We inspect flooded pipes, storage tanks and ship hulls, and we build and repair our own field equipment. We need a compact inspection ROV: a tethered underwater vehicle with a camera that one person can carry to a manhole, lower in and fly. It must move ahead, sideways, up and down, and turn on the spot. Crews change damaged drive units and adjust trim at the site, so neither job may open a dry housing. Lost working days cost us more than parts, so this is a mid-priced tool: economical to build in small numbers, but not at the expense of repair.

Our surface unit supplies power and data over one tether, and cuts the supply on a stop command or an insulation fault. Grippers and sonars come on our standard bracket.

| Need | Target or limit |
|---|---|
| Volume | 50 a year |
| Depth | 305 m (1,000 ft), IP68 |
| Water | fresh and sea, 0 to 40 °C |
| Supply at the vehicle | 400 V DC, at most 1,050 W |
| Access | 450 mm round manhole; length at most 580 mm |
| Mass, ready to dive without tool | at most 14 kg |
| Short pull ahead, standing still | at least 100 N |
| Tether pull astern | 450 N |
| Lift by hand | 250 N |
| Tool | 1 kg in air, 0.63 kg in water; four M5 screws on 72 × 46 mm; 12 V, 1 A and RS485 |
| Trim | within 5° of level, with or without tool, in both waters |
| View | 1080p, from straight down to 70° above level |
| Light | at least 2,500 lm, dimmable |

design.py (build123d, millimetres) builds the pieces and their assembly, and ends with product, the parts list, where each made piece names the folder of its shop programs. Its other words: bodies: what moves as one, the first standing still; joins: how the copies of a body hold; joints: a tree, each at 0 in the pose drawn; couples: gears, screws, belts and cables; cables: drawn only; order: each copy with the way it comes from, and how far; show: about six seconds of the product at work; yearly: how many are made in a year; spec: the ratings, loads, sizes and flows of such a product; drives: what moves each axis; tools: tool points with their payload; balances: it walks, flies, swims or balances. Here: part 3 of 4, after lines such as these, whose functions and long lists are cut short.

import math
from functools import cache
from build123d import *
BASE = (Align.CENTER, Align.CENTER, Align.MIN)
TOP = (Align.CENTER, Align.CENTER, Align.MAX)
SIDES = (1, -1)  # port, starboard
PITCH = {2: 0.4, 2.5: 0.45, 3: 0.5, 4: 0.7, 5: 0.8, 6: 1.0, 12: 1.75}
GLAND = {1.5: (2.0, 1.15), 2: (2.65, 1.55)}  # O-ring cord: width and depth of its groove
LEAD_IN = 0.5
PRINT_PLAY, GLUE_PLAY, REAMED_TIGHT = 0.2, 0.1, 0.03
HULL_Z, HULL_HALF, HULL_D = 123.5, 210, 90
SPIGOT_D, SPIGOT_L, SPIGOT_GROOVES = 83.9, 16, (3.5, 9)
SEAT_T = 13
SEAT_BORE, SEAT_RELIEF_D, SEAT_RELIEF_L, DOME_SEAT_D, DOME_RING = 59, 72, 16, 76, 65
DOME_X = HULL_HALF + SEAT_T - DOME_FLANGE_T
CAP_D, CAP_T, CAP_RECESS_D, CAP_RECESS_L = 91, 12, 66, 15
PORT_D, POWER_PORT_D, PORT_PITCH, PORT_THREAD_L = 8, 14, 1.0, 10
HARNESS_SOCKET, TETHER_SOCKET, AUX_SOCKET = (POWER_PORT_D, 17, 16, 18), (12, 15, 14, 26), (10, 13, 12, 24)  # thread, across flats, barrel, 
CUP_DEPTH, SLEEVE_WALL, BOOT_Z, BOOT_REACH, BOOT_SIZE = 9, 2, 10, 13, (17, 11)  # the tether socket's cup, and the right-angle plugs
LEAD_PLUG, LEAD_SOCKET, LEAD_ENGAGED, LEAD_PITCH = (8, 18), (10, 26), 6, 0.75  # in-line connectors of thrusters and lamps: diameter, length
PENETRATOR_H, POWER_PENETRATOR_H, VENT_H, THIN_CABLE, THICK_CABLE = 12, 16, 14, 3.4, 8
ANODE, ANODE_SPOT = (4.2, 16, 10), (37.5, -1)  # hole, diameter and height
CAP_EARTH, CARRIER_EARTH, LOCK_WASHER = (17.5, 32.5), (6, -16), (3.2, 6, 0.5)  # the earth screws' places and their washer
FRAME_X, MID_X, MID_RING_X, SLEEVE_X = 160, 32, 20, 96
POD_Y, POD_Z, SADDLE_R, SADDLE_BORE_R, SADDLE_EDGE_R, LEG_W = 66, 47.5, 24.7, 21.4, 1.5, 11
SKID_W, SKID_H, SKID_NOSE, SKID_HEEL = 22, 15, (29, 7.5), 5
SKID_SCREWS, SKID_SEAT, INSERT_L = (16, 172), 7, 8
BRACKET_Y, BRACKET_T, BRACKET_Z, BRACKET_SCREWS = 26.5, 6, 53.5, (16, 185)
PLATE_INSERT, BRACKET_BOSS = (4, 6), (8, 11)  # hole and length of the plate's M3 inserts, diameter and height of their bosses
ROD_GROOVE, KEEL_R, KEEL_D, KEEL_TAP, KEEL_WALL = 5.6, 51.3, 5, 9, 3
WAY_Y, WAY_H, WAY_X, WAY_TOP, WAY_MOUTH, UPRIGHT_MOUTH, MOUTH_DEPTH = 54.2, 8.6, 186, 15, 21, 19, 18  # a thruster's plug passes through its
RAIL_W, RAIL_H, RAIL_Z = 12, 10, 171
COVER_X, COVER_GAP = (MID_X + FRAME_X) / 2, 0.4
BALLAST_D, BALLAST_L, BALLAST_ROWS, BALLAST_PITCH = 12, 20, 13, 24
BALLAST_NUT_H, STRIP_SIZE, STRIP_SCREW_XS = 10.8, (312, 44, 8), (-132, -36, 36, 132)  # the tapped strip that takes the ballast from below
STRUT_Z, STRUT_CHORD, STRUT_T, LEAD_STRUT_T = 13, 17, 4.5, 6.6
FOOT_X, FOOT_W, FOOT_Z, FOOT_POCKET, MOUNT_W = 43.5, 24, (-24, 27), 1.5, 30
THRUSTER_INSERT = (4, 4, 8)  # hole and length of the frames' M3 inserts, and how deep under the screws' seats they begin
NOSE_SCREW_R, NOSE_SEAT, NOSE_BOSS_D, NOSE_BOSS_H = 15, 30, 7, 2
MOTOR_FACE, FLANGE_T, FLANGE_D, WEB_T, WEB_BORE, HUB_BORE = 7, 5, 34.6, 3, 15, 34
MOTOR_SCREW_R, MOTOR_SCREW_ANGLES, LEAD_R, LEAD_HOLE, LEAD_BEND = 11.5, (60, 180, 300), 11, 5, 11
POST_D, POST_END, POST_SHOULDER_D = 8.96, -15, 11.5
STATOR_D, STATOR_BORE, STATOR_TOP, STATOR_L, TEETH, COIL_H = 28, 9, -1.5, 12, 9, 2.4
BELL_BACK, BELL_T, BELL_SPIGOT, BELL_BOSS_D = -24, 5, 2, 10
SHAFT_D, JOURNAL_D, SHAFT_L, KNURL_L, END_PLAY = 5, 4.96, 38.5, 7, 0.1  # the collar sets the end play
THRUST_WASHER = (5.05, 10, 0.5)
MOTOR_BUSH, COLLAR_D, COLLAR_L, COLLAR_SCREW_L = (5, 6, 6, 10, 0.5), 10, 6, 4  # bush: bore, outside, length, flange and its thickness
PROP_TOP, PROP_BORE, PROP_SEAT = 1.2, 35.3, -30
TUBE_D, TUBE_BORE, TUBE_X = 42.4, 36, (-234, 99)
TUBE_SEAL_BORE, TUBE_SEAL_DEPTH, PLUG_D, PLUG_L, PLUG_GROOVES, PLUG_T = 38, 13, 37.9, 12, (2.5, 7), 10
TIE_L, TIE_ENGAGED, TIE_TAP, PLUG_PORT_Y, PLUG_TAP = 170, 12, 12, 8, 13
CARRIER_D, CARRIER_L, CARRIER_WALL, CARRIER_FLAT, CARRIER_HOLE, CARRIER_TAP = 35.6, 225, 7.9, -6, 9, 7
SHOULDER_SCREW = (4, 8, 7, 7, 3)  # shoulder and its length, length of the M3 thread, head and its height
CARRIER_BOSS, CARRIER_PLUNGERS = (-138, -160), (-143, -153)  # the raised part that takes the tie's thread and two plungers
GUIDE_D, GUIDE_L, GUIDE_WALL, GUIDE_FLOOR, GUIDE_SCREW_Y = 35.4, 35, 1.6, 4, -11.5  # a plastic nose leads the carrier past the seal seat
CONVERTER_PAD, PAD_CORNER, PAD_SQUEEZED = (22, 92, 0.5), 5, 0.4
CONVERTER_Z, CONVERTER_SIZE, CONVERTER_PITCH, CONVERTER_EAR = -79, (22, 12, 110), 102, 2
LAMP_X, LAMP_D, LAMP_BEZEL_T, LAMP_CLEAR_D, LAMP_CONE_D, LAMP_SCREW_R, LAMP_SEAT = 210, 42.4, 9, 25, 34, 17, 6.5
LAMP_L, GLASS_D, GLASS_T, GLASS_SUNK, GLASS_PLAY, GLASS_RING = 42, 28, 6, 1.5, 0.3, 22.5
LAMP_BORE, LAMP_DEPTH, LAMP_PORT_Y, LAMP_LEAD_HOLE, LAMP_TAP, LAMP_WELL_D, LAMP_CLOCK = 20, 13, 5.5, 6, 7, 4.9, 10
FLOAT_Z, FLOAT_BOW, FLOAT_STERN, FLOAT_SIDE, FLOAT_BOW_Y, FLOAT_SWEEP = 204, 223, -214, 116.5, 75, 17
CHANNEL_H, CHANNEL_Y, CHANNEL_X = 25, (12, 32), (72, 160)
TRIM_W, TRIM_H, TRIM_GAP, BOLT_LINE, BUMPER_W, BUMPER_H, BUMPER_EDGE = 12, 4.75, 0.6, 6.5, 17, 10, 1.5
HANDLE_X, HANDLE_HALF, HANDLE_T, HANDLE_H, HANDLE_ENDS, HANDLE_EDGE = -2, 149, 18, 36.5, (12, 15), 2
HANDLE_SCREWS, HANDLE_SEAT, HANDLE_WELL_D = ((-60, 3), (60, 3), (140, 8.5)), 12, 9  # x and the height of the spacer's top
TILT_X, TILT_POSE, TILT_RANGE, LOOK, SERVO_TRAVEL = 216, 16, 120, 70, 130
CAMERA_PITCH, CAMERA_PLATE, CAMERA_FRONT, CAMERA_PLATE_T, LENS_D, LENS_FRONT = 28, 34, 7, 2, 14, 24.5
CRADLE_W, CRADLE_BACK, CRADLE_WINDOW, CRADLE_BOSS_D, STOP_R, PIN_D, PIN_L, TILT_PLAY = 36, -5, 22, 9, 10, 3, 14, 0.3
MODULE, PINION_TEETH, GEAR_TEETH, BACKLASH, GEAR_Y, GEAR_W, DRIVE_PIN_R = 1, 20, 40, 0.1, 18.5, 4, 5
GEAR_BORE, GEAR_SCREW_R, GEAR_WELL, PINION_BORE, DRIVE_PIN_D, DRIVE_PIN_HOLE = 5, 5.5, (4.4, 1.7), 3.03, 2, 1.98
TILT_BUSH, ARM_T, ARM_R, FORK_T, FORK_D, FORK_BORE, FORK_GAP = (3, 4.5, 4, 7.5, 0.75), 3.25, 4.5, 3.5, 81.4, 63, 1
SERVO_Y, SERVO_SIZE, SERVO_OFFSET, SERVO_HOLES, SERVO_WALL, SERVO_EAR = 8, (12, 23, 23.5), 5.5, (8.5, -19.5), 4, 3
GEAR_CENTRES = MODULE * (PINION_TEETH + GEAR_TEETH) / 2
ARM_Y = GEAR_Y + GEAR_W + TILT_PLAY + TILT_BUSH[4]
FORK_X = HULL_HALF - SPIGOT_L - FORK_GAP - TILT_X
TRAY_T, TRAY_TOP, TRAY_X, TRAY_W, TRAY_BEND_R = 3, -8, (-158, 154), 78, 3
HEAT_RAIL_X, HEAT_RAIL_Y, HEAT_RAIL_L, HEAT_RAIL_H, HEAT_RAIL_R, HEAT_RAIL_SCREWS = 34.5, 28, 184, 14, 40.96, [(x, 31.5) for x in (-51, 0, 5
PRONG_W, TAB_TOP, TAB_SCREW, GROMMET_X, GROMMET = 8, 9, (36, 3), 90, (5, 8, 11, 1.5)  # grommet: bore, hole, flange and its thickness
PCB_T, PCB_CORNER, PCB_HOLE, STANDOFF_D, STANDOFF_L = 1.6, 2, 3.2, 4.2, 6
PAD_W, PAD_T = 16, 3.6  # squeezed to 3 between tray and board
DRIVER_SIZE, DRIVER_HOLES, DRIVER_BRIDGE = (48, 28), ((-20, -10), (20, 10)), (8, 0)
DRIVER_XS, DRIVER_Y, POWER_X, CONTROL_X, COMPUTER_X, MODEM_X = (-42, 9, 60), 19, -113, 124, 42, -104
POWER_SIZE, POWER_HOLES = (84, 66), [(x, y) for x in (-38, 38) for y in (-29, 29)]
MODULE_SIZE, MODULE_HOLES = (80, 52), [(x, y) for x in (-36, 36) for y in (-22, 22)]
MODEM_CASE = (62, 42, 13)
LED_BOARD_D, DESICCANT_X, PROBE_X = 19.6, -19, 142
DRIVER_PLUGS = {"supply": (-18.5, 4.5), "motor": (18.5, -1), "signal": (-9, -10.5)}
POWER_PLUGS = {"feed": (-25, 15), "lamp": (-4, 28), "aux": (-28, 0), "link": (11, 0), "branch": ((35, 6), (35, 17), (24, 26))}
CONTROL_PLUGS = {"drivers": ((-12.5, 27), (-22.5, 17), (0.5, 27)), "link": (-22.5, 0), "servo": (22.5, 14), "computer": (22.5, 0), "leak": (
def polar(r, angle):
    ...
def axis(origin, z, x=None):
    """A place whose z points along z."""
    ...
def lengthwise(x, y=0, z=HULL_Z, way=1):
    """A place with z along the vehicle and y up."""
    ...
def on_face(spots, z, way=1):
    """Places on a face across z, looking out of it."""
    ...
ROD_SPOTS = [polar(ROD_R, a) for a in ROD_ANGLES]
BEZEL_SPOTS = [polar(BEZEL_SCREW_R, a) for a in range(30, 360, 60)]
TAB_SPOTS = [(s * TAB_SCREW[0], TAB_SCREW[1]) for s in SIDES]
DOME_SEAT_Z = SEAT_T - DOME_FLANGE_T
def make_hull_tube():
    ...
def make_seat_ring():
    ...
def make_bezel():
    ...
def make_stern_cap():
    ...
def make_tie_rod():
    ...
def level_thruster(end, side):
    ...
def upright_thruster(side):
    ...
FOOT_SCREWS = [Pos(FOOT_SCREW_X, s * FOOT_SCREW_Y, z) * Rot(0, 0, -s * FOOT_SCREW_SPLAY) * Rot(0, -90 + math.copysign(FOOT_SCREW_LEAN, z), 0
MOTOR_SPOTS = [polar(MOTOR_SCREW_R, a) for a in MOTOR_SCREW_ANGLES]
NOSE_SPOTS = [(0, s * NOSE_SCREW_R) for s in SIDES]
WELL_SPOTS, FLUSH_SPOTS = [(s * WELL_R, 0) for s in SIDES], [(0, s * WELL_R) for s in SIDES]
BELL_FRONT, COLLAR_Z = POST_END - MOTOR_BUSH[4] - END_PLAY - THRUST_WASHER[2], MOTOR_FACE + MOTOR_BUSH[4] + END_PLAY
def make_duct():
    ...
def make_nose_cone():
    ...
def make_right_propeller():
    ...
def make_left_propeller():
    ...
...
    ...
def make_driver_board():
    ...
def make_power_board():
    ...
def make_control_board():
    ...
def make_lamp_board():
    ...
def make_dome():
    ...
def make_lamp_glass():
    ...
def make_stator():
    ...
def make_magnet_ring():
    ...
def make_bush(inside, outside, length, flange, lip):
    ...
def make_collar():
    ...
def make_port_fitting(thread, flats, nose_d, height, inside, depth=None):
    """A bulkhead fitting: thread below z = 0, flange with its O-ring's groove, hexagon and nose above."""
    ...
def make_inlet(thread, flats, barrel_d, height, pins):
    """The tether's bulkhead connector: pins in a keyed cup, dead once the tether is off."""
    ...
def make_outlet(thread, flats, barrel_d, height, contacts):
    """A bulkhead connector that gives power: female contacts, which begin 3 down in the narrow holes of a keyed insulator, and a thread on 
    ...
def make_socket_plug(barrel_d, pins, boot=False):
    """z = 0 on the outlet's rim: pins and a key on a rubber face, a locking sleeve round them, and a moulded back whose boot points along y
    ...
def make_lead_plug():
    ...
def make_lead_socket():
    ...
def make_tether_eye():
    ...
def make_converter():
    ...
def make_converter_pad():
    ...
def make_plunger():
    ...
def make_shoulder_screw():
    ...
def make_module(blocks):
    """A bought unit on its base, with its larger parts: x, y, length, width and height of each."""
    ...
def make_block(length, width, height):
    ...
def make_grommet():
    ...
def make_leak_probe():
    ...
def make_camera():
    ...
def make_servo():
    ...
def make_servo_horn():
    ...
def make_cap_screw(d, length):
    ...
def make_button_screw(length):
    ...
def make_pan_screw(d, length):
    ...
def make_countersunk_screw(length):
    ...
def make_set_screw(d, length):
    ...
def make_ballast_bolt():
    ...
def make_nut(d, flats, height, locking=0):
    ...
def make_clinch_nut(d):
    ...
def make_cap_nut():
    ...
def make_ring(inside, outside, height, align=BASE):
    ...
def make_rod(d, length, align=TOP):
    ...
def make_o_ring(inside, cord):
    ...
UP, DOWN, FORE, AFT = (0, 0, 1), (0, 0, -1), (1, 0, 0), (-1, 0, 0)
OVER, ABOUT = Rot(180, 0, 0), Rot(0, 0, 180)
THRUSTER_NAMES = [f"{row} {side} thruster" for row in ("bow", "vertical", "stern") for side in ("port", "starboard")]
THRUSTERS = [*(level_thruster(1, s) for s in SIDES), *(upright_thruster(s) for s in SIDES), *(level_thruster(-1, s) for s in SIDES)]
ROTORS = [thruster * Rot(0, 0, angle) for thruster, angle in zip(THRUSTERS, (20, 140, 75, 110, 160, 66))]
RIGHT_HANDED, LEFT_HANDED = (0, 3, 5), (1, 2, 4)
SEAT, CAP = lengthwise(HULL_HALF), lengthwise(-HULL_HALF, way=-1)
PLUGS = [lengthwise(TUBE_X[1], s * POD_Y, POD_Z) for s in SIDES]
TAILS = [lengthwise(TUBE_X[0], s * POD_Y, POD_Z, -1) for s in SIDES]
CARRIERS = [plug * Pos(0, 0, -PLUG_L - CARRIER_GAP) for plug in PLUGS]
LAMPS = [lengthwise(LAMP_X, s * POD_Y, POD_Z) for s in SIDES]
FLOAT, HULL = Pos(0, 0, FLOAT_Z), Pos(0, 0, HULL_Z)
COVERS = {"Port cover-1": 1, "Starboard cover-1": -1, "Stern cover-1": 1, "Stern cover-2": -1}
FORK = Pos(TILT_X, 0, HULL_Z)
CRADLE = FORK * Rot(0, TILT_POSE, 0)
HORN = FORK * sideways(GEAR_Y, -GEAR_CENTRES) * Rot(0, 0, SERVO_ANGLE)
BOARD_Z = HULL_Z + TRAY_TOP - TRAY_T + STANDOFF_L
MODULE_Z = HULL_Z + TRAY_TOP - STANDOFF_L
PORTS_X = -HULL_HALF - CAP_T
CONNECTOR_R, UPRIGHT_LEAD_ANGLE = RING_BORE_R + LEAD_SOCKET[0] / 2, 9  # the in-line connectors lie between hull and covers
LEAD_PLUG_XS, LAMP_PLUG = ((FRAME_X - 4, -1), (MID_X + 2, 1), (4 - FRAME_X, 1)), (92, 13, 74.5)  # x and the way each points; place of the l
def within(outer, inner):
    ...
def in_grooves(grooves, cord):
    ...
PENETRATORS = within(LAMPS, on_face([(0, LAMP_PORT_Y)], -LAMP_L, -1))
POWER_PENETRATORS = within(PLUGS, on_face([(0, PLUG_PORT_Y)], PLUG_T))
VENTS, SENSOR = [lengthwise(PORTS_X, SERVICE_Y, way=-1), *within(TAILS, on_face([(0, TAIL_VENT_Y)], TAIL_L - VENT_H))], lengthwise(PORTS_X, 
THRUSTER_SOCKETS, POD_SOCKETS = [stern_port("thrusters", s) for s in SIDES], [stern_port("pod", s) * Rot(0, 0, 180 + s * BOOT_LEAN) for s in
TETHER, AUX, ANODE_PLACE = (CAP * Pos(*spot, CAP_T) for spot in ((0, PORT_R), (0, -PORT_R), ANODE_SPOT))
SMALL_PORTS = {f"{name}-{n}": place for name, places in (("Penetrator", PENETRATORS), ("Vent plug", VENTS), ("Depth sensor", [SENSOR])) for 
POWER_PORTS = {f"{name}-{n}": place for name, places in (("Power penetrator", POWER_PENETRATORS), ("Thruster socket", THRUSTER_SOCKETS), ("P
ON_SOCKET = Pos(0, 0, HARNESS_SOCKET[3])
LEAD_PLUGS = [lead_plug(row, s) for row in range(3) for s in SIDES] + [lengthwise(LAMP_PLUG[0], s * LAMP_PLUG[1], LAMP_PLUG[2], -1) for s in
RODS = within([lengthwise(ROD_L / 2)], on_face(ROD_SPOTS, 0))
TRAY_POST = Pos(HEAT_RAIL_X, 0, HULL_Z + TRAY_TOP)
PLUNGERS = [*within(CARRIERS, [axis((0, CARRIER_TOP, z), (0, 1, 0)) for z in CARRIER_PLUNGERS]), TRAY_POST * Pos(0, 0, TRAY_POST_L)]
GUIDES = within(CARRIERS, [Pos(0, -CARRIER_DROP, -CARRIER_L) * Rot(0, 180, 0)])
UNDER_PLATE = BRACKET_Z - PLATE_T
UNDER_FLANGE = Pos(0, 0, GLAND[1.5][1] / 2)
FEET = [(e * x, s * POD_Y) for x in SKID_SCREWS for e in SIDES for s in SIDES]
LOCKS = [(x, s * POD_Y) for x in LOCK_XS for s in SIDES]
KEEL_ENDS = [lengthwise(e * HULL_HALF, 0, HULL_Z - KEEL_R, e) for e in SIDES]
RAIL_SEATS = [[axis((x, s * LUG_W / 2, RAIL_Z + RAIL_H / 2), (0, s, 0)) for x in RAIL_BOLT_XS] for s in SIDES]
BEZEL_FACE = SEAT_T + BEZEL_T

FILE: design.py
EARTHS = within([CAP], on_face([CAP_EARTH], -SPIGOT_L, -1)) + within(CARRIERS, [axis((CARRIER_EARTH[0], CARRIER_FLAT, CARRIER_EARTH[1]), (0, 1, 0))])
TRAY_SEATS = [lengthwise(TAB_X + TRAY_T, y, HULL_Z + z) for y, z in TAB_SPOTS]
ON_WASHER = Pos(0, 0, LOCK_WASHER[2])

# Each fastener: its name in the catalogue and its places. Screws in metal threads go in with threadlocker.
FASTENERS = {
    "Foot screw": ("ISO7045 M3x12", within(THRUSTERS, FOOT_SCREWS)),
    "Thruster insert": (f"INSERT M3x{THRUSTER_INSERT[1]}", within(THRUSTERS, [screw * Pos(0, 0, -THRUSTER_INSERT[2]) for screw in FOOT_SCREWS])),
    "Nose screw": ("TAPPING 2.9x16", within(THRUSTERS, on_face(NOSE_SPOTS, NOSE_SEAT))),
    "Motor screw": ("ISO4762 M3x8", within(THRUSTERS, on_face(MOTOR_SPOTS, MOTOR_FACE + WEB_T))),
    "Propeller screw": ("ISO4762 M3x12", within(ROTORS, on_face(WELL_SPOTS, PROP_SEAT, -1))),
    "Collar screw": (f"ISO4026 M3x{COLLAR_SCREW_L}", within(ROTORS, [axis((SHAFT_D / 2 + COLLAR_SCREW_L, 0, COLLAR_Z + COLLAR_L / 2), FORE)])),
    "Foot insert": ("INSERT M4x8", on_face(FEET, SKID_H, -1)),
    "Skid screw": ("ISO4762 M4x16", on_face(FEET, SKID_SEAT, -1)),
    "Lock screw": ("ISO4762 M4x30", on_face(LOCKS, SKID_SEAT, -1)),
    "Rail bolt": ("ISO4762 M3x25", RAIL_SEATS[0]),
    "Rail nut": ("ISO10511 M3", RAIL_SEATS[1]),
    "Keel washer": ("ISO7089 M3", KEEL_ENDS),
    "Keel screw": ("ISO7045 M3x10", within(KEEL_ENDS, [Pos(0, 0, 0.5)])),
    "Plate insert": (f"INSERT M3x{PLATE_INSERT[1]}", on_face(BRACKET_SPOTS, BRACKET_Z, -1)),
    "Plate screw": ("ISO7380 M3x8", on_face(BRACKET_SPOTS, UNDER_PLATE, -1)),
    "Strip screw": ("ISO7380 M3x10", on_face(STRIP_SPOTS, UNDER_PLATE, -1)),
    "Tool nut": ("CLINCH M5", on_face(TOOL_SPOTS, BRACKET_Z)),
    "Ballast bolt": (f"ISO4017 M{BALLAST_D}x{BALLAST_L}", on_face(BALLAST_SPOTS, UNDER_PLATE - BALLAST_NUT_H, -1)),
    "Ballast nut": (f"ISO4032 M{BALLAST_D}", on_face(BALLAST_SPOTS, UNDER_PLATE - BALLAST_NUT_H)),
    "Anode screw": ("ISO4762 M4x16", [ANODE_PLACE * Pos(0, 0, ANODE[2])]),
    "Rod washer": ("ISO7089 M5", within([SEAT], on_face(ROD_SPOTS, BEZEL_FACE)) + within([CAP], on_face(ROD_SPOTS, CAP_T))),

    "Cap nut": ("DIN1587 M5", within([SEAT], on_face(ROD_SPOTS, BEZEL_FACE + 1))),
    "Rod nut": ("ISO10511 M5", within([CAP], on_face(ROD_SPOTS, CAP_T + 1))),
    "Bezel washer": ("ISO7089 M3", within([SEAT], on_face(BEZEL_SPOTS, BEZEL_FACE))),
    "Bezel screw": ("ISO7045 M3x10", within([SEAT], on_face(BEZEL_SPOTS, BEZEL_FACE + 0.5))),
    "Hull seal": ("ORING 80.5x2", within([SEAT, CAP], in_grooves(SPIGOT_GROOVES, 2))),
    "Dome seal": (f"ORING {DOME_RING}x2", [SEAT * Pos(0, 0, DOME_SEAT_Z - GLAND[2][1] / 2)]),
    "Tube seal": ("ORING 35.5x1.5", within(PLUGS + TAILS, in_grooves(PLUG_GROOVES, 1.5))),
    "Glass seal": (f"ORING {GLASS_RING}x1.5", within(LAMPS, [Pos(0, 0, -GLASS_SUNK - GLAND[1.5][1] / 2)])),
    "Port seal": ("ORING 8x1.5", within(SMALL_PORTS.values(), [UNDER_FLANGE])),
    "Power seal": ("ORING 14x1.5", within(POWER_PORTS.values(), [UNDER_FLANGE])),
    "Tether seal": ("ORING 12x1.5", [TETHER * UNDER_FLANGE]),
    "Auxiliary seal": ("ORING 10x1.5", [AUX * UNDER_FLANGE]),
    "Lamp screw": ("ISO4762 M2.5x12", within(LAMPS, on_face(LAMP_SPOTS, LAMP_SEAT))),
    "Converter screw": ("ISO7045 M3x8", within(CARRIERS, [axis((0, CARRIER_FLAT + CONVERTER_EAR, z), (0, 1, 0)) for z in CONVERTER_ZS])),
    "Guide screw": ("ISO4762 M3x10", within(CARRIERS, on_face([(0, GUIDE_SCREW_Y)], -CARRIER_L - GUIDE_FLOOR, -1))),
    "Tube tie": (f"ROD M6x{TIE_L}", within(CARRIERS, [Pos(0, 0, CARRIER_BOSS[1] + TIE_ENGAGED)])),
    "Flange bolt": ("ISO7380 M3x14", on_face(TRIM_BOLTS, FLOAT_Z + TRIM_H)),
    "Bumper bolt": ("ISO7380 M3x25", on_face(BUMPER_BOLTS, FLOAT_Z + BUMPER_H)),
    "Flange nut": ("ISO10511 M3", on_face(TRIM_BOLTS, FLOAT_Z - TRIM_H, -1) + on_face(BUMPER_BOLTS, FLOAT_Z - BUMPER_H, -1)),
    "Handle screw": ("ISO4762 M5x70", on_face(SPACER_SPOTS, FLOAT_Z + CHANNEL_H + HANDLE_SEAT)),
    "Standoff": ("STANDOFF M3x6", on_face(UPPER_STANDOFFS, BOARD_Z - STANDOFF_L) + on_face(LOWER_STANDOFFS, MODULE_Z + STANDOFF_L, -1)),
    "Board screw": ("ISO7045 M3x6", on_face(UPPER_STANDOFFS, BOARD_Z + PCB_T) + on_face(LOWER_STANDOFFS, MODULE_Z - PCB_T, -1)),
    "Heat rail screw": ("ISO7380 M3x8", on_face(HEAT_RAIL_SPOTS, HULL_Z + TRAY_TOP)),
    "Tray screw": ("ISO4762 M3x10", within(TRAY_SEATS, [ON_WASHER])),
    "Glide screw": ("TAPPING 2.9x9.5", on_face(GLIDE_SPOTS, HULL_Z + TRAY_TOP)),
    "Post screw": ("ISO7380 M3x10", [TRAY_POST * Pos(0, 0, -TRAY_T) * OVER]),
    "Earth screw": ("ISO7045 M3x6", within(EARTHS, [ON_WASHER])),
    "Fork screw": ("ISO10642 M3x12", [FORK * lengthwise(FORK_X, y, z) for y, z in TAB_SPOTS]),
    "Fork nut": ("ISO10511 M3", [lengthwise(FORK_TAB_X - TRAY_T, y, HULL_Z + z, -1) for y, z in TAB_SPOTS]),
    "Camera screw": ("TAPPING 2.2x9.5", [CRADLE * lengthwise(CAMERA_FRONT, y, z) for y, z in CAMERA_SPOTS]),
    "Pivot pin": (f"ISO2338 {PIN_D}x{PIN_L}", [CRADLE * sideways(s * (ARM_Y + ARM_T - PIN_L), way=s) for s in SIDES]),
    "Drive pin": (f"ISO2338 {DRIVE_PIN_D}x8", [CRADLE * sideways(GEAR_Y + GEAR_W - 8, z=-DRIVE_PIN_R)]),
    "Gear screw": ("ISO7045 M2x5", within([HORN], on_face(GEAR_SPOTS, GEAR_W - GEAR_WELL[1]))),
    "Servo screw": ("ISO7045 M2x10", [FORK * sideways(SERVO_Y - SERVO_WALL, -GEAR_CENTRES, z, -1) for z in SERVO_HOLES]),
    "Servo nut": ("ISO4032 M2", [FORK * sideways(SERVO_Y + SERVO_EAR, -GEAR_CENTRES, z) for z in SERVO_HOLES]),
}


@cache
def make_standard(name):
    kind, size = name.split()
    d, length = ([float(v) for v in size.lstrip("M").split("x")] + [0])[:2]
    return {
        "ISO4762": lambda: make_cap_screw(d, length),
        "ISO7380": lambda: make_button_screw(length),
        "ISO10642": lambda: make_countersunk_screw(length),
        "ISO7045": lambda: make_pan_screw(d, length),
        "TAPPING": lambda: make_pan_screw(d, length),
        "ISO4026": lambda: make_set_screw(d, length),
        "ISO4017": make_ballast_bolt,
        "ISO4032": lambda: make_nut(d, *{2: (4, 1.6), BALLAST_D: (18, BALLAST_NUT_H)}[d]),
        "ISO10511": lambda: make_nut(d, *{3: (5.5, 2.4, 4), 5: (8, 4.7, 6.2)}[d]),
        "DIN1587": make_cap_nut,
        "ISO7089": lambda: make_ring(*{3: (3.2, 7, 0.5), 5: (5.3, 10, 1)}[d]),
        "INSERT": lambda: make_ring(d, d + 1, length, TOP),
        "CLINCH": lambda: make_clinch_nut(d),
        "STANDOFF": lambda: make_ring(d, STANDOFF_D, length),
        "ROD": lambda: make_rod(d, length),
        "ISO2338": lambda: make_rod(d, length, BASE),
        "ORING": lambda: make_o_ring(d, length),
    }[kind]()


def copies(piece, places):
    return [piece.moved(place) for place in places]


def fasteners(name):
    standard, places = FASTENERS[name]
    return copies(make_standard(standard), places)


if __name__ == "__main__":
    assembly = Compound(children=[
        lengthwise(0) * make_hull_tube(),  # Hull tube-1
        SEAT * make_seat_ring(),  # Seat ring-1
        lengthwise(DOME_X) * make_dome(),  # Dome-1
        SEAT * Pos(0, 0, SEAT_T) * make_bezel(),  # Bezel-1
        CAP * make_stern_cap(),  # Stern cap-1
        *copies(make_port_fitting(PORT_D, 10, 8, PENETRATOR_H, THIN_CABLE + GLUE_PLAY), PENETRATORS),  # Penetrator
        *copies(make_port_fitting(POWER_PORT_D, 17, 15, POWER_PENETRATOR_H, THICK_CABLE + GLUE_PLAY), POWER_PENETRATORS),  # Power penetrator
        *copies(make_port_fitting(PORT_D, 10, 9, VENT_H, 3, 3), VENTS),  # Vent plug
        SENSOR * make_port_fitting(PORT_D, 10, 8, 9, 3.2, 2),  # Depth sensor-1
        TETHER * make_inlet(*TETHER_SOCKET, 4),  # Tether socket-1
        AUX * make_outlet(*AUX_SOCKET, 6),  # Auxiliary socket-1
        AUX * Pos(0, 0, AUX_SOCKET[3]) * make_socket_plug(AUX_SOCKET[2], 6),  # Dummy plug-1
        *copies(make_outlet(*HARNESS_SOCKET, 9), THRUSTER_SOCKETS),  # Thruster socket
        *copies(make_socket_plug(HARNESS_SOCKET[2], 9, boot=True), within(THRUSTER_SOCKETS, [ON_SOCKET])),  # Thruster plug
        *copies(make_outlet(*HARNESS_SOCKET, 7), POD_SOCKETS),  # Pod socket
        *copies(make_socket_plug(HARNESS_SOCKET[2], 7, boot=True), within(POD_SOCKETS, [ON_SOCKET])),  # Pod plug
        *copies(make_lead_plug(), LEAD_PLUGS),  # Lead plug
        *copies(make_lead_socket(), within(LEAD_PLUGS, [Pos(0, 0, LEAD_PLUG[1] - LEAD_ENGAGED)])),  # Lead socket
        ANODE_PLACE * make_ring(*ANODE),  # Anode-1
        *copies(make_tie_rod(), RODS),  # Tie rod
        Pos() * make_bow_frame(),  # Bow frame-1
        ABOUT * make_stern_frame(),  # Stern frame-1
        *copies(make_half_frame(), [Pos(), ABOUT]),  # Half frame
        Pos(COVER_X, 0) * make_port_cover(),  # Port cover-1
        Pos(COVER_X, 0) * make_starboard_cover(),  # Starboard cover-1
        *copies(make_stern_cover(), within([Pos(-COVER_X, 0)], [Pos(), ABOUT])),  # Stern cover
        *copies(make_skid(), within([Pos(), ABOUT], [Pos(0, s * POD_Y) for s in SIDES])),  # Skid
        Pos(0, 0, RAIL_Z + RAIL_H / 2) * make_top_rail(),  # Top rail-1
        lengthwise(-HULL_HALF, 0, RAIL_Z + RAIL_H / 2, -1) * make_tether_eye(),  # Tether eye-1
        lengthwise(0, 0, HULL_Z - KEEL_R) * make_keel_rod(),  # Keel rod-1
        Pos(0, 0, UNDER_PLATE) * make_ballast_plate(),  # Ballast plate-1
        Pos(0, 0, BRACKET_Z) * make_ballast_strip(),  # Ballast strip-1
        *copies(make_duct(), THRUSTERS),  # Duct
        *copies(make_nose_cone(), THRUSTERS),  # Nose cone
        *copies(make_right_propeller(), [ROTORS[k] for k in RIGHT_HANDED]),  # Right propeller
        *copies(make_left_propeller(), [ROTORS[k] for k in LEFT_HANDED]),  # Left propeller
        *copies(make_motor_base(), THRUSTERS),  # Motor base
        *copies(make_bush(*MOTOR_BUSH), within(THRUSTERS, [Pos(0, 0, MOTOR_FACE), Pos(0, 0, POST_END) * OVER])),  # Motor bush
        *copies(make_ring(*THRUST_WASHER), within(ROTORS, [Pos(0, 0, BELL_FRONT)])),  # Thrust washer
        *copies(make_stator(), within(THRUSTERS, [Pos(0, 0, STATOR_TOP)])),  # Stator
        *copies(make_magnet_ring(), ROTORS),  # Magnet ring
        *copies(make_rotor_bell(), ROTORS),  # Rotor bell
        *copies(make_motor_shaft(), within(ROTORS, [Pos(0, 0, BELL_BACK)])),  # Motor shaft
        *copies(make_collar(), within(ROTORS, [Pos(0, 0, COLLAR_Z)])),  # Shaft collar
        *copies(make_lower_tube(), within(TAILS, [Pos(0, 0, -TUBE_HALF)])),  # Lower tube
        *copies(make_tube_plug(), PLUGS),  # Tube plug
        *copies(make_tail_cap(), TAILS),  # Tail cap
        *copies(make_converter_carrier(), CARRIERS),  # Converter carrier
        *copies(make_converter(), within(CARRIERS, [Pos(0, CARRIER_FLAT, CONVERTER_Z) * Rot(-90, 0, 0)])),  # Converter
        *copies(make_converter_pad(), within(CARRIERS, [Pos(0, CARRIER_FLAT - PAD_SQUEEZED, CONVERTER_Z) * Rot(-90, 0, 0)])),  # Converter pad
        *copies(make_carrier_guide(), GUIDES),  # Carrier guide
        *copies(make_shoulder_screw(), within(CARRIERS, on_face(CARRIER_SPOTS, -CARRIER_WALL, -1))),  # Carrier screw
        *copies(make_plunger(), PLUNGERS),  # Plunger
        *copies(make_lamp_body(), LAMPS),  # Lamp body
        *copies(make_lamp_board(), within(LAMPS, [Pos(0, 0, -LAMP_DEPTH)])),  # Lamp board
        *copies(make_reflector(), within(LAMPS, [Pos(0, 0, PCB_T - LAMP_DEPTH)])),  # Reflector
        *copies(make_lamp_glass(), within(LAMPS, [Pos(0, 0, -GLASS_SUNK)])),  # Lamp glass
        *copies(make_lamp_bezel(), LAMPS),  # Lamp bezel
        FLOAT * make_upper_shell(),  # Upper shell-1
        FLOAT * OVER * make_lower_shell(),  # Lower shell-1
        FLOAT * make_upper_core(),  # Upper core-1
        FLOAT * OVER * make_lower_core(),  # Lower core-1
        *copies(make_bow_trim(), [FLOAT, FLOAT * OVER]),  # Bow trim
        *copies(make_stern_trim(), [FLOAT, FLOAT * OVER]),  # Stern trim
        *copies(make_bow_bumper(), [FLOAT, FLOAT * OVER]),  # Bow bumper
        *copies(make_stern_bumper(), [FLOAT, FLOAT * OVER]),  # Stern bumper
        *copies(make_float_spacer(), on_face(SPACER_SPOTS[:2], RAIL_Z + RAIL_H)),  # Float spacer
        *copies(make_bow_spacer(), on_face(SPACER_SPOTS[2:], RAIL_Z + RAIL_H)),  # Bow spacer
        Pos(HANDLE_X, 0, FLOAT_Z + CHANNEL_H) * Rot(90, 0, 0) * make_handle(),  # Handle-1
        FORK * make_camera_fork(),  # Camera fork-1
        *copies(make_bush(*TILT_BUSH), [FORK * sideways(s * ARM_Y, way=-s) for s in SIDES]),  # Tilt bush
        CRADLE * make_camera_cradle(),  # Camera cradle-1
        CRADLE * lengthwise(CAMERA_BACK, 0, 0) * make_camera(),  # Camera-1
        CRADLE * lengthwise(CAMERA_FRONT - CAMERA_PLATE_T, 0, 0) * make_camera_plate(),  # Camera plate-1
        CRADLE * sideways(GEAR_Y) * make_tilt_pinion(),  # Tilt pinion-1
        FORK * sideways(SERVO_Y, -GEAR_CENTRES) * make_servo(),  # Tilt servo-1
        HORN * make_servo_horn(),  # Servo horn-1
        HORN * make_servo_gear(),  # Servo gear-1
        HULL * make_tray(),  # Tray-1
        *copies(make_heat_rail(), within([HULL * Pos(HEAT_RAIL_X, 0)], [Pos(), ABOUT])),  # Heat rail
        *copies(make_tray_glide(), within([HULL * Pos(GLIDE_X, 0)], [Pos(), ABOUT])),  # Tray glide
        TRAY_POST * make_tray_post(),  # Tray post-1
        Pos(GROMMET_X, 0, HULL_Z + TRAY_TOP - TRAY_T / 2) * make_grommet(),  # Grommet-1
        *copies(make_block(PAD_W, PAD_W, PAD_T), [Pos(x + DRIVER_BRIDGE[0], y, HULL_Z + TRAY_TOP) for x, y in DRIVER_SPOTS]),  # Thermal pad
        *copies(make_driver_board(), on_face(DRIVER_SPOTS, BOARD_Z)),  # Driver board
        Pos(POWER_X, 0, BOARD_Z) * make_power_board(),  # Power board-1
        Pos(CONTROL_X, 0, BOARD_Z) * make_control_board(),  # Control board-1
        Pos(COMPUTER_X, 0, MODULE_Z) * OVER * make_module([(0, 0, 30, 30, 8), (-34, 0, 10, 16, 9), (36, 0, 6, 14, 8), (36, 13, 6, 9, 5), (22, -14, 9, 12, 1.5)]),  # Computer-1
        Pos(MODEM_X, 0, MODULE_Z) * OVER * make_module([(0, 0, *MODEM_CASE), (-35, 0, 8, 34, 9), (35, 0, 8, 16, 9)]),  # Modem-1
        Pos(DESICCANT_X, 14, HULL_Z + TRAY_TOP - TRAY_T) * OVER * make_block(32, 18, 12),  # Desiccant-1
        Pos(PROBE_X, 0, HULL_Z + TRAY_TOP - TRAY_T) * OVER * make_leak_probe(),  # Leak probe-1
        *copies(make_ring(*LOCK_WASHER), EARTHS + TRAY_SEATS),  # Earth washer
        *fasteners("Earth screw"),  # Earth screw
        *fasteners("Foot screw"),  # Foot screw
        *fasteners("Thruster insert"),  # Thruster insert
        *fasteners("Nose screw"),  # Nose screw
        *fasteners("Motor screw"),  # Motor screw
        *fasteners("Propeller screw"),  # Propeller screw
        *fasteners("Collar screw"),  # Collar screw
        *fasteners("Foot insert"),  # Foot insert
        *fasteners("Skid screw"),  # Skid screw
        *fasteners("Lock screw"),  # Lock screw
        *fasteners("Rail bolt"),  # Rail bolt
        *fasteners("Rail nut"),  # Rail nut
        *fasteners("Keel washer"),  # Keel washer
        *fasteners("Keel screw"),  # Keel screw
        *fasteners("Plate insert"),  # Plate insert
        *fasteners("Plate screw"),  # Plate screw
        *fasteners("Strip screw"),  # Strip screw
        *fasteners("Tool nut"),  # Tool nut
        *fasteners("Ballast bolt"),  # Ballast bolt
        *fasteners("Ballast nut"),  # Ballast nut
        *fasteners("Anode screw"),  # Anode screw
        *fasteners("Rod washer"),  # Rod washer
        *fasteners("Cap nut"),  # Cap nut
        *fasteners("Rod nut"),  # Rod nut
        *fasteners("Bezel washer"),  # Bezel washer
        *fasteners("Bezel screw"),  # Bezel screw
        *fasteners("Hull seal"),  # Hull seal
        *fasteners("Dome seal"),  # Dome seal
        *fasteners("Tube seal"),  # Tube seal
        *fasteners("Glass seal"),  # Glass seal
        *fasteners("Port seal"),  # Port seal
        *fasteners("Power seal"),  # Power seal
        *fasteners("Tether seal"),  # Tether seal
        *fasteners("Auxiliary seal"),  # Auxiliary seal
        *fasteners("Lamp screw"),  # Lamp screw
        *fasteners("Guide screw"),  # Guide screw
        *fasteners("Converter screw"),  # Converter screw
        *fasteners("Tube tie"),  # Tube tie
        *fasteners("Flange bolt"),  # Flange bolt
        *fasteners("Bumper bolt"),  # Bumper bolt
        *fasteners("Flange nut"),  # Flange nut
        *fasteners("Handle screw"),  # Handle screw
        *fasteners("Standoff"),  # Standoff
        *fasteners("Board screw"),  # Board screw
        *fasteners("Heat rail screw"),  # Heat rail screw
        *fasteners("Tray screw"),  # Tray screw
        *fasteners("Fork screw"),  # Fork screw
        *fasteners("Fork nut"),  # Fork nut
        *fasteners("Glide screw"),  # Glide screw
        *fasteners("Post screw"),  # Post screw
        *fasteners("Camera screw"),  # Camera screw
        *fasteners("Pivot pin"),  # Pivot pin
        *fasteners("Drive pin"),  # Drive pin
        *fasteners("Gear screw"),  # Gear screw
        *fasteners("Servo screw"),  # Servo screw
        *fasteners("Servo nut"),  # Servo nut
    ])


# Wiring: each lead is a list of points and directions, drawn for the port side.

CABLE_R, UNDER_ROD_R, TAIL_BEND, PLUG_H = 51.4, 46.8, 13, 10
HARNESS_ANGLES, POD_WAY, LAMP_WAY, LINK_Y = (61.5, 56, 50.5), (18, 66.5), (12, 64), -7  # bow, vertical and stern tails; y and z over the ballast plate
POWER_CORE, SUPPLY_CORE = 2.7, 1.5  # 2 x 2.5 mm2 and 3 x 0.5 mm2 bundle to 5.5, which leaves a jacket of 1.25 on the pod's cable
PLUG_Z, UNDER_Z, BOOT_X = BOARD_Z + PCB_T + PLUG_H, MODULE_Z - PCB_T - 5, PORTS_X - HARNESS_SOCKET[3] - BOOT_Z


def round_hull(x, r, angle):
    y, z = polar(r, angle)
    return Vector(x, y, HULL_Z + z)


def hairpin(a, b, way):
    return [(a, way), ((a + b) / 2 + Vector(way) * (b - a).length / 2, b - a), (b, -Vector(way))]


def plug(x, y, spot):
    return Vector(x + spot[0], y + spot[1], PLUG_Z)


def down_into(socket, height, way=FORE):
    """The bend from a level run at height over the hull's axis down into a plug."""
    r = HULL_Z + height - socket.Z
    return [(socket + Vector(0, 0, r) - Vector(way).normalized() * r, way), (socket, DOWN)]


def backward(lead):
    return [(point, -Vector(way)) for point, way in reversed(lead)]


def arch(a, b, height):
    """From one plug over to another."""
    if (b - a).length < 2 * (HULL_Z + height - PLUG_Z) + 4:
        return hairpin(a, b, UP)
    return backward(down_into(a, height, a - b)) + down_into(b, height, b - a)


def flipped(lead, x=1, y=1):
    return [(Vector(x * p.X, y * p.Y, p.Z), Vector(x * w.X, y * w.Y, w.Z)) for p, w in ((Vector(p), Vector(w)) for p, w in lead)]


def out_of_duct(thruster, turn):
    """From the stator through the inboard strut and the foot, and round into the frame's way."""
    at = lambda x, z: (thruster * Pos(x, 0, z)).position
    nose, foot, mouth = at(0, 1) - at(0, 0), at(1, 0) - at(0, 0), at(FOOT_X, STRUT_Z)
    run = LEAD_BEND * math.tan(math.radians(foot.get_angle(Vector(turn))) / 2)
    return [(at(LEAD_R, STRUT_Z - LEAD_BEND - 0.6), nose), (at(LEAD_R + LEAD_BEND, STRUT_Z), foot), (mouth, foot), (mouth + (foot + Vector(turn)) * run, turn)]


def lead_ends(k):
    """Where a lead enters its plug, and where the harness leaves the socket."""
    place, way = LEAD_PLUGS[k].position, Plane(LEAD_PLUGS[k]).z_dir
    return (place, way), (place + way * (LEAD_PLUG[1] - LEAD_ENGAGED + LEAD_SOCKET[1]), way)


def pigtail(row):
    start = out_of_duct(upright_thruster(1), FORE) if row == 1 else flipped(out_of_duct(level_thruster(1, 1), AFT), x=1 - row)
    return [*start, lead_ends(2 * row)[0]]


def into_boot(start, y, z):
    """The last bend of a run aft, down into a plug on the stern cap."""
    r = min(start.Z - z, TAIL_BEND)
    corner = [(Vector(BOOT_X + r, start.Y, start.Z), AFT), (Vector(BOOT_X, y, start.Z - r), DOWN)]
    return corner + [(Vector(BOOT_X, y, z), DOWN)] * (start.Z - z > r + 1)


def harness_tail(row):
    """From a thruster's socket round the hull under the tie rod, and aft through the frames' grooves."""
    (start, way), top, turn = lead_ends(2 * row)[1], HARNESS_ANGLES[row], math.degrees(TAIL_BEND / UNDER_ROD_R)
    x, boot = start.X + way.X * TAIL_BEND, THRUSTER_SOCKETS[0].position
    climb = [(round_hull(x, UNDER_ROD_R, a), (0, *polar(1, a + 90))) for a in (UPRIGHT_LEAD_ANGLE * (row == 1) + turn, top - turn)]
    run = [(round_hull(x - TAIL_BEND, UNDER_ROD_R + 1, top), AFT), (round_hull(x - 3.5 * TAIL_BEND, CABLE_R, top), AFT)]
    return [(start, way), *climb, *run, *into_boot(run[-1][0], boot.Y + 4 * (row - 1), boot.Z + BOOT_REACH)]


def into_pod_plug(way, beside):
    """The last bend of a run aft over the ballast plate, up into a pod plug's boot."""
    mouth, corner, r = (POD_SOCKETS[0] * ON_SOCKET * Pos(beside, BOOT_REACH - LEAD_IN, BOOT_Z)).position, Vector(BOOT_X, *way), 3 * THICK_CABLE
    rise = (mouth - corner).normalized()
    return [(corner + Vector(r, 0, 0), AFT), (corner + rise * r, rise), (mouth, rise)]


def pod_cable():
    inner, front, z = CARRIERS[0].position.X, TUBE_X[1] + PLUG_T + POWER_PENETRATOR_H, POD_Z + PLUG_PORT_Y
    turn = hairpin(Vector(front, POD_Y, z), Vector(front, *POD_WAY), FORE)
    terminals = Vector(inner + PAD_ZS[0], POD_Y, POD_Z + CARRIER_FLAT + CONVERTER_SIZE[1] - 3)
    return [(terminals, FORE), (Vector(inner - CARRIER_WALL, POD_Y, z), FORE), *turn, *into_pod_plug(POD_WAY, 2.8)]


def lamp_lead():
    back, z = LAMP_X - LAMP_L - PENETRATOR_H, POD_Z + LAMP_PORT_Y
    loop = [(Vector(back - 13, POD_Y, z + 12), (-0.3, 0, 1)), (Vector(back - 26, POD_Y - 3, z + 23), (-1, -0.6, 0)), (Vector(back - 38, POD_Y - 23, z + 15), (-0.3, -1, 0))]
    over_pod_cable = (Vector(LAMP_PLUG[0] + 18, POD_WAY[0] + 4, LAMP_PLUG[2] - 1), (-0.7, -1, 0.15))
    return [(Vector(LAMP_X - LAMP_DEPTH, POD_Y, z), AFT), (Vector(back, POD_Y, z), AFT), *loop, over_pod_cable, lead_ends(6)[0]]

def lamp_tail():
    return [lead_ends(6)[1], (Vector(MID_X - 3, *LAMP_WAY), AFT), *into_pod_plug(LAMP_WAY, -3.6)]


def out_of_socket(place, y=0, z=0):
    """A tail's straight start, from a socket's back to the edge of the cap's recess."""
    return [(Vector(x, place.position.Y + y, place.position.Z + z), FORE) for x in (PORTS_X + PORT_THREAD_L - LEAD_IN, TAB_X - 6)]


def motor_tail(row, side):
    y, z = ((9, 32), (19, 28), (27, 22))[row]
    lane = [(Vector(x, y, HULL_Z + z), FORE) for x in (TRAY_X[0] + 8, POWER_X + 40)]
    return flipped(out_of_socket(THRUSTER_SOCKETS[0], 3.6 * (row - 1)) + lane, y=side) + down_into(plug(DRIVER_XS[2 - row], side * DRIVER_Y, DRIVER_PLUGS["motor"]), z)


def cable(d, lead, finish="black rubber", moving=None):
    through = [["vehicle", [round(v, 2) for v in Vector(p)], [round(v, 3) for v in Vector(w).normalized()]] for p, w in lead]
    if moving:
        through[0][0] = moving
    return {"d": d, "finish": finish, "through": through}


def cores(d, lead, colours=("red", "black")):
    """Single wires side by side along one lead."""
    return [cable(d, [(Vector(p) + Vector(0, (k - (len(colours) - 1) / 2) * (d + 0.05), 0), way) for p, way in lead], f"{colour} rubber") for k, colour in enumerate(colours)]


def earth_screw(k):
    return (EARTHS[k] * Pos(0, 0, LOCK_WASHER[2] + 2.4)).position


def bond(start):
    """An earth wire from a socket's back to the cap's earth screw."""
    (first, _), screw, r = start, earth_screw(0), 4 * SUPPLY_CORE
    a = Vector(screw.X + 3, first.Y, first.Z)
    across = (Vector(a.X, screw.Y, screw.Z) - a).normalized()
    if (screw - a).length < 3 * r:
        return [start, *hairpin(Vector(screw.X, a.Y, a.Z), screw, FORE)]
    return [start, (a, FORE), (a + (across + Vector(FORE)) * r, across), (screw + Vector(3 + r, 0, 0) - across * r, across), (screw + Vector(3, 0, 0), AFT), (screw, AFT)]


def wiring():
    power, control = lambda spot: plug(POWER_X, 0, spot), lambda spot: plug(CONTROL_X, 0, spot)
    under = lambda x, y=0: Vector(x, y, UNDER_Z)
    modem_in, slot = MODEM_X - MODULE_SIZE[0] / 2 + 1, Vector(GROMMET_X, 0, HULL_Z + TRAY_TOP + 2)
    feed = Vector(POWER_X - POWER_SIZE[0] / 2, POWER_PLUGS["feed"][1], BOARD_Z + PCB_T + 4)
    pod_tail = lambda y, z: out_of_socket(POD_SOCKETS[0], y, z)
    leads = []
    for side in SIDES:
        screw, wall = earth_screw(1 + SIDES.index(side)), flipped(pod_cable()[1:], y=side)
        leads += [
            *(cable(THIN_CABLE, lead) for row in range(3) for lead in (flipped(pigtail(row), y=side), flipped(harness_tail(row), y=side), motor_tail(row, side))),
            cable(THICK_CABLE, flipped(pod_cable(), y=side)),
            cable(SUPPLY_CORE, [(screw, (0, wall[0][0].Y - screw.Y, wall[0][0].Z - screw.Z)), *wall], "green rubber"),
            cable(THIN_CABLE, flipped(lamp_lead(), y=side)),
            cable(THIN_CABLE, flipped(lamp_tail(), y=side)),
            *cores(POWER_CORE, flipped([*pod_tail(0, 2.5), (feed - Vector(10, 0, 0), FORE), (feed, FORE)], y=side)),
            *cores(SUPPLY_CORE, flipped([*pod_tail(0, -3), (under(TRAY_X[0] - 6, 12), FORE), (under(modem_in, 12), FORE)], y=side), ("brown", "blue")),
            cable(SUPPLY_CORE, bond(flipped(pod_tail(-4.5, 0), y=side)[0]), "green rubber"),
            *cores(1.2, flipped([*pod_tail(4.5, 0), (Vector(TRAY_X[0] - 18, 24, HULL_Z - 6), (1, 0.3, 2)), (Vector(TRAY_X[0] + 6, 28, HULL_Z + 16), FORE), *down_into(power(POWER_PLUGS["lamp"]), 16)], y=side)),
        ]
        for k, x in enumerate(DRIVER_XS):
            (bx, by), (sx, sy) = POWER_PLUGS["branch"][2 - k], CONTROL_PLUGS["drivers"][k]
            leads += [
                *cores(2, arch(power((bx, side * by)), plug(x, side * DRIVER_Y, DRIVER_PLUGS["supply"]), 16 + 3.2 * k)),
                cable(1.6, arch(control((sx, side * sy)), plug(x, side * DRIVER_Y, DRIVER_PLUGS["signal"]), 17 - 2 * k), "grey rubber"),
            ]
    link = arch(power(POWER_PLUGS["link"]), control(CONTROL_PLUGS["link"]), 22)
    link[2:2] = [(Vector(x, LINK_Y, HULL_Z + 22), FORE) for x in (DRIVER_XS[0], DRIVER_XS[2])]  # past the tray's post
    camera = ((CRADLE * Pos(CAMERA_BACK - 3, 0, 0)).position, (CRADLE * Pos(-1, 0, 0)).position - CRADLE.position)
    servo = [*backward(down_into(control(CONTROL_PLUGS["servo"]), 14, AFT)), (Vector(TILT_X - GEAR_CENTRES - SERVO_SIZE[0] / 2, -4, HULL_Z), FORE)]
    loop = [Vector(TILT_X - 38, -18, HULL_Z + z) for z in (12, -6, UNDER_Z - HULL_Z)]
    slack = hairpin(*loop[:2], AFT) + hairpin(*loop[1:], FORE)[1:]  # pays out as the camera tilts
    computer_front = COMPUTER_X + MODULE_SIZE[0] / 2 - 1
    return leads + [
        *cores(1.8, [*out_of_socket(TETHER, -2.5, -1), (under(TRAY_X[0] - 4, -3.2), FORE), (under(modem_in, -3.2), FORE)], ("brown", "blue")),
        cable(1.8, bond(out_of_socket(TETHER, 1, -1.5)[0]), "green rubber"),
        cable(2.4, [*out_of_socket(AUX, 1), *down_into(power(POWER_PLUGS["aux"]), 15)], "blue rubber"),
        cable(2.6, link, "grey rubber"),
        cable(3, [(under(MODEM_X + MODULE_SIZE[0] / 2 - 1), FORE), (under(COMPUTER_X - MODULE_SIZE[0] / 2 + 1), FORE)], "blue rubber"),
        cable(2.4, [*backward(down_into(control(CONTROL_PLUGS["computer"]), 18)), *down_into(Vector(slot.X, 0, PLUG_Z), 18, AFT), (slot - Vector(0, 0, 5), DOWN), (under(computer_front) - Vector(0, 0, 2), AFT)], "grey rubber"),
        cable(1.6, [*out_of_socket(SENSOR), (Vector(TRAY_X[0] - 5, -35.5, HULL_Z), FORE), (Vector(CONTROL_X - 40, -35.5, HULL_Z), FORE), *down_into(control(CONTROL_PLUGS["depth"]), 14)], "grey rubber"),
        cable(1.6, [*hairpin(control(CONTROL_PLUGS["leak"]), Vector(TRAY_X[1] + 6, -8, PLUG_Z), UP), (Vector(TRAY_X[1] + 6, -6, HULL_Z + TRAY_TOP + 2), DOWN), (Vector(PROBE_X + 2, 0, UNDER_Z - 2), AFT)], "grey rubber"),
        *cores(1.2, servo, ("brown", "red", "orange")),
        cable(1.2, [camera, (Vector(TILT_X - 17, -14, HULL_Z + 6), (-1, -0.5, 0.2)), *slack, (Vector(TRAY_X[1] - 4, -13, UNDER_Z), AFT), (under(computer_front, -13), AFT)], moving="camera"),
    ]


# Order of assembly

def numbered(piece, numbers):
    return [f"{piece}-{n + 1}" for n in numbers]


def out_of(place):
    return [round(v, 4) for v in Plane(place).z_dir]


def put(names, way=None, travel=40):
    return {"put": [names] if isinstance(names, str) else names, **({"from": list(way), "travel": travel} if way else {})}


def group(name, *steps):
    return {"group": name, "steps": [step for some in steps for step in (some if isinstance(some, list) else [some])]}


def fit(name, numbers=None, travel=30, way=1):
    """Fasteners go in along their own axes, those of one direction in one step."""
    places, steps = FASTENERS[name][1], {}
    for n in range(len(places)) if numbers is None else numbers:
        steps.setdefault(tuple(way * v + 0.0 for v in out_of(places[n])), []).append(n)
    return [put(numbered(name, some), direction, travel) for direction, some in steps.items()]


def share(k, count):
    return range(k * count, (k + 1) * count)


def propeller_of(k):
    return f"Right propeller-{RIGHT_HANDED.index(k) + 1}" if k in RIGHT_HANDED else f"Left propeller-{LEFT_HANDED.index(k) + 1}"


def lead_steps(k):
    """A lamp's plug is screwed to the harness, and the two are laid on the hull."""
    _, y, z = LEAD_PLUGS[k].position - HULL.position
    return [group(f"lead {k + 1}", put(f"Lead plug-{k + 1}"), put(f"Lead socket-{k + 1}", out_of(LEAD_PLUGS[k]), 10)), put(f"@lead {k + 1}", (0, y, z), 12)]


def plug_step(k):
    """The motor comes with its plug on. The plug has passed the duct's web and keyhole, and goes ahead of the thruster through the seat and along the frame's way."""
    upright, seat = THRUSTERS[k].position.Z != HULL_Z, THRUSTERS[k] * Pos(FOOT_X, 0, 0)
    out, middle = -Plane(seat).x_dir, (LEAD_PLUGS[k] * Pos(0, 0, LEAD_PLUG[1] / 2)).position
    mouth = (seat * Pos(0, 0, WAY_TOP - (WAY_H if upright else WAY_MOUTH) / 2)).position
    turn = mouth + out * ((middle.Y - mouth.Y) / out.Y)
    moves = [(0, 0, turn.Z - middle.Z)] * upright + [(turn.X - middle.X, 0, 0), out * 2 * MOUTH_DEPTH]
    return {"put": [f"Lead plug-{k + 1}"], "path": [[round(v, 2) for v in move] for move in moves]}


def thruster_steps(k):
    n, nose, tail = k + 1, out_of(THRUSTERS[k]), out_of(THRUSTERS[k] * OVER)
    return [
        group(f"rotor {n}", put(f"Rotor bell-{n}"), put(f"Motor shaft-{n}", nose), put(f"Thrust washer-{n}", nose), put(f"Magnet ring-{n}", nose)),
        group(f"motor {n}", put(f"Motor base-{n}"), put(f"Motor bush-{2 * n - 1}", nose), put(f"Stator-{n}", tail), put(f"Motor bush-{2 * n}", tail), put(f"@rotor {n}", tail, 50),
              put(f"Shaft collar-{n}", nose), fit("Collar screw", [k])),
        group(f"thruster {n}", put(f"Duct-{n}"), put(f"@motor {n}", tail, 70), fit("Motor screw", share(k, 3)),
              put(propeller_of(k), tail, 45), fit("Propeller screw", share(k, 2), 45), put(f"Nose cone-{n}", nose, 30), fit("Nose screw", share(k, 2), 35)),
        plug_step(k), put(f"@thruster {n}", out_of(THRUSTERS[k] * Rot(0, -90, 0)), 60), *fit("Foot screw", share(k, 4), 16), put(f"Lead socket-{n}", out_of(LEAD_PLUGS[k]), 10),
    ]


def fitting_steps(name, seal, number, place):
    return [group(f"sealed {name}", put(name), fit(seal, [number], 30, -1)), put(f"@sealed {name}", out_of(place), 30)]


def port_steps(name):
    ports, seal = (SMALL_PORTS, "Port seal") if name in SMALL_PORTS else (POWER_PORTS, "Power seal")
    return fitting_steps(name, seal, list(ports).index(name), ports[name])


def pod_steps(k):
    n = k + 1
    return [
        group(f"tail {n}", put(f"Tail cap-{n}"), fit("Tube seal", [2 * k + 4], 15, -1), fit("Tube seal", [2 * k + 5], 15, -1), port_steps(f"Vent plug-{n + 1}")),
        group(f"pod {n}", put(f"Tube plug-{n}"), fit("Tube seal", [2 * k], 15, -1), fit("Tube seal", [2 * k + 1], 15, -1),
              port_steps(f"Power penetrator-{n}"), put(f"Converter carrier-{n}", AFT),
              {"put": numbered("Carrier screw", share(k, 2)), "path": [[-sum(SHOULDER_SCREW[1:3]) - 1, 0, 0], [0, 0, TUBE_BORE]]}, put(numbered("Plunger", share(k, 2)), UP),
              put(f"Converter pad-{n}", UP), put([f"Converter-{n}", f"Earth washer-{n + 1}"], UP), fit("Converter screw", share(k, 2)), fit("Earth screw", [n]),
              put(f"Carrier guide-{n}", AFT), fit("Guide screw", [k], 50), put(f"Tube tie-{n}", AFT, 130), put(f"Lower tube-{n}", AFT, 360), put(f"@tail {n}", AFT)),
        put(f"@pod {n}", AFT, 380),
        group(f"lamp {n}", put(f"Lamp body-{n}"), port_steps(f"Penetrator-{n}"), put(f"Lamp board-{n}", FORE), put(f"Reflector-{n}", FORE),
              fit("Glass seal", [k]), put(f"Lamp glass-{n}", FORE), put(f"Lamp bezel-{n}", FORE), fit("Lamp screw", share(k, 6))),
        put(f"@lamp {n}", FORE, 110), *lead_steps(len(THRUSTERS) + k),
    ]


def assembly_order():
    """Cap, tray and camera are wired and tested on the bench and go in as one. All outside leads then plug into the cap."""
    uppers, lens = len(UPPER_STANDOFFS), out_of(CRADLE * Rot(0, 90, 0))
    fittings = [step for name, place in (SMALL_PORTS | POWER_PORTS).items() if abs(place.position.X - PORTS_X) < 1 for step in port_steps(name)]
    return [
        put("Hull tube-1"), put("Half frame-1", FORE, 220), put("Half frame-2", AFT, 220),
        put("Bow frame-1", FORE, 130), put("Keel rod-1", AFT, 430), put("Stern frame-1", AFT, 70), *fit("Foot insert"), *fit("Plate insert"), *fit("Thruster insert"),
        *fit("Keel washer"), *fit("Keel screw"), put("Top rail-1", UP), *fit("Rail bolt"), *fit("Rail nut"), put("Tether eye-1", AFT),
        *[step for k in range(6) for step in thruster_steps(k)], *pod_steps(0), *pod_steps(1),
        group("pinion", put("Tilt pinion-1"), fit("Drive pin")),
        group("cradle", put("Camera cradle-1"), put("@pinion", (0, 1, 0)), put("Camera-1", lens), put("Camera plate-1", lens), fit("Camera screw")),
        group("servo", put(["Tilt servo-1", "Servo horn-1"]), put("Servo gear-1", (0, 1, 0)), fit("Gear screw")),
        group("tilt", put("Camera fork-1"), put("Tilt bush-1", (0, -1, 0), 10), put("Tilt bush-2", (0, 1, 0), 10), put("@cradle", FORE), fit("Pivot pin"), put("@servo", AFT),
              put(numbered("Servo nut", range(2)), AFT), fit("Servo screw")),
        group("post", put("Tray post-1"), put(f"Plunger-{len(PLUNGERS)}", UP)),
        group("tray", put("Tray-1"), put("Grommet-1", UP), fit("Standoff", way=-1), put(numbered("Heat rail", range(2)), DOWN), fit("Heat rail screw"),
              put(numbered("Tray glide", range(2)), DOWN), fit("Glide screw"),
              put(numbered("Thermal pad", range(6)), UP), put([*numbered("Driver board", range(6)), "Power board-1", "Control board-1"], UP), fit("Board screw", range(uppers)),
              put("@post", UP), fit("Post screw"),
              put(["Computer-1", "Modem-1", "Desiccant-1", "Leak probe-1"], DOWN), fit("Board screw", range(uppers, uppers + len(LOWER_STANDOFFS)))),
        group("stern", put("Stern cap-1"), fit("Hull seal", [2], 20, -1), fit("Hull seal", [3], 20, -1),
              fitting_steps("Tether socket-1", "Tether seal", 0, TETHER), fitting_steps("Auxiliary socket-1", "Auxiliary seal", 0, AUX), fittings, put("Anode-1", AFT), fit("Anode screw"),
              put("Earth washer-1", FORE), fit("Earth screw", [0]), put("@tray", FORE), put(numbered("Earth washer", (3, 4)), FORE, 10), fit("Tray screw", travel=20),
              put("@tilt", FORE), fit("Fork screw"), fit("Fork nut", travel=10)),
        put("@stern", AFT, 470),
        group("bow", put("Seat ring-1"), fit("Hull seal", [0], 20, -1), fit("Hull seal", [1], 20, -1), fit("Dome seal"), put("Dome-1", FORE), put("Bezel-1", FORE), fit("Bezel washer"), fit("Bezel screw")),
        put("@bow", FORE, 70), put(numbered("Tie rod", range(len(RODS))), FORE, 500), *fit("Rod washer"), *fit("Cap nut"), *fit("Rod nut"),
        put([*numbered("Thruster plug", range(2)), *numbered("Pod plug", range(2)), "Dummy plug-1"], AFT, 20),
        *[{"put": [name], "path": [[0, 7 * side, 0], [0, 0, 8], [0, 11 * side, 0], [0, 0, 120]]} for name, side in COVERS.items()],
        group("ballast", put("Ballast plate-1"), fit("Tool nut"), put("Ballast strip-1", UP), fit("Strip screw")), put("@ballast", DOWN, 70), *fit("Plate screw"),
        put(numbered("Skid", (0, 1)), DOWN), put(numbered("Skid", (2, 3)), DOWN), *fit("Skid screw"), *fit("Lock screw", travel=40),
        group("cores", put("Lower core-1"), put("Upper core-1", UP)),
        group("float", put("Lower shell-1"), put("@cores", UP, 60), put("Upper shell-1", UP, 50), put("Bow trim-1", UP), put("Stern trim-1", UP), put("Bow trim-2", DOWN, 50), put("Stern trim-2", DOWN, 50),
              [put(f"Bow bumper-{n}", (0.8, 0.6 * s, 0)) for n, s in ((1, 1), (2, -1))], [put(f"Stern bumper-{n}", (-0.7, 0.7 * s, 0)) for n, s in ((1, 1), (2, -1))],
              fit("Flange bolt"), fit("Bumper bolt"), fit("Flange nut")),
        put(["Float spacer-1", "Float spacer-2", "Bow spacer-1"], UP), put("@float", UP, 90), put("Handle-1", UP), *fit("Handle screw", travel=100),
        *[step for k in range(len(BALLAST_SPOTS)) for step in (group(f"weight {k + 1}", put(f"Ballast bolt-{k + 1}"), fit("Ballast nut", [k])), put(f"@weight {k + 1}", DOWN, 60))],
    ]


def made(name, material, finish, **more):
    return {name: {"folder": name.lower().replace(" ", "_"), "material": material, "finish": finish, **more}}


def bought(name, what, material, finish, grams, **more):
    return {name: {"bought": what, "material": material, "finish": finish, "grams": grams, **more}}


def thread(d, start, end, pitch=None, male=False):
    return {"male": male, "d": d, "pitch": pitch or PITCH[d], "from": list(start), "to": list(end)}


def turns(*counts):
    """Each propeller's angle after so many turns that push toward its nose."""
    return {name: 360 * n * (1 if k in RIGHT_HANDED else -1) for k, (name, n) in enumerate(zip(THRUSTER_NAMES, counts))}


def port_thread(d, length=PORT_THREAD_L):
    return [thread(d, (0, 0, 0), (0, 0, -length), PORT_PITCH, True)]


def socket_threads(d, flats, barrel_d, height):
    return [*port_thread(d), thread(barrel_d, (0, 0, height), (0, 0, height + 1 - CUP_DEPTH), PORT_PITCH, True)]


def sleeve_thread(barrel_d):
    return [thread(barrel_d, (0, 0, 1 - CUP_DEPTH), (0, 0, 0), PORT_PITCH)]


ALLOY, STAINLESS, ACETAL = "aluminium 6061-T6", "stainless steel 316", "acetal (POM)"
PRINTED, ANODISED, YELLOW = "#333234 plastic", "#1d1b26 anodised aluminium", "#ffab00 plastic"
MOTOR = "flooded frameless outrunner motor 2812, 9 teeth 12 magnets, epoxy-coated, 230 rpm/V, 24 V 150 W, with lead"
SERVO = f"metal-geared micro servo 5 V 2 W, 0.25 N m, {SERVO_TRAVEL} degrees"

product = {
    "name": "Compact inspection ROV",
    "yearly": 50,
    "pieces": {
        **{k: v for name in ("Bow frame", "Stern frame", "Half frame", "Port cover", "Starboard cover", "Stern cover", "Skid", "Duct", "Nose cone", "Right propeller", "Left propeller", "Bow trim", "Stern trim",
                             "Bow bumper", "Stern bumper") for k, v in made(name, "ASA", PRINTED).items()},
        **{k: v for name in ("Camera fork", "Camera cradle", "Camera plate", "Tray glide", "Carrier guide") for k, v in made(name, "PETG", PRINTED).items()},
        **{k: v for name in ("Hull tube", "Seat ring", "Stern cap", "Lower tube", "Tube plug", "Tail cap", "Lamp body", "Lamp bezel", "Motor base", "Rotor bell", "Float spacer", "Bow spacer")
           for k, v in made(name, ALLOY, ANODISED).items()},
        **{k: v for name in ("Converter carrier", "Heat rail", "Tray post") for k, v in made(name, ALLOY, "aluminium").items()},
        **{k: v for name in ("Driver board", "Power board", "Control board") for k, v in made(name, "FR4", "green").items()},
        **made("Lamp board", "FR4", "white"),
        **made("Reflector", "PTFE", "white plastic"),
        **made("Top rail", ALLOY, "#77787c anodised aluminium"),
        **made("Bezel", ALLOY, "#6b6763 anodised aluminium"),
        **made("Ballast plate", "aluminium 5052-H32", "#55524f anodised aluminium"),
        **made("Tray", "aluminium 5052-H32", "aluminium"),
        **made("Keel rod", STAINLESS, "stainless steel"),
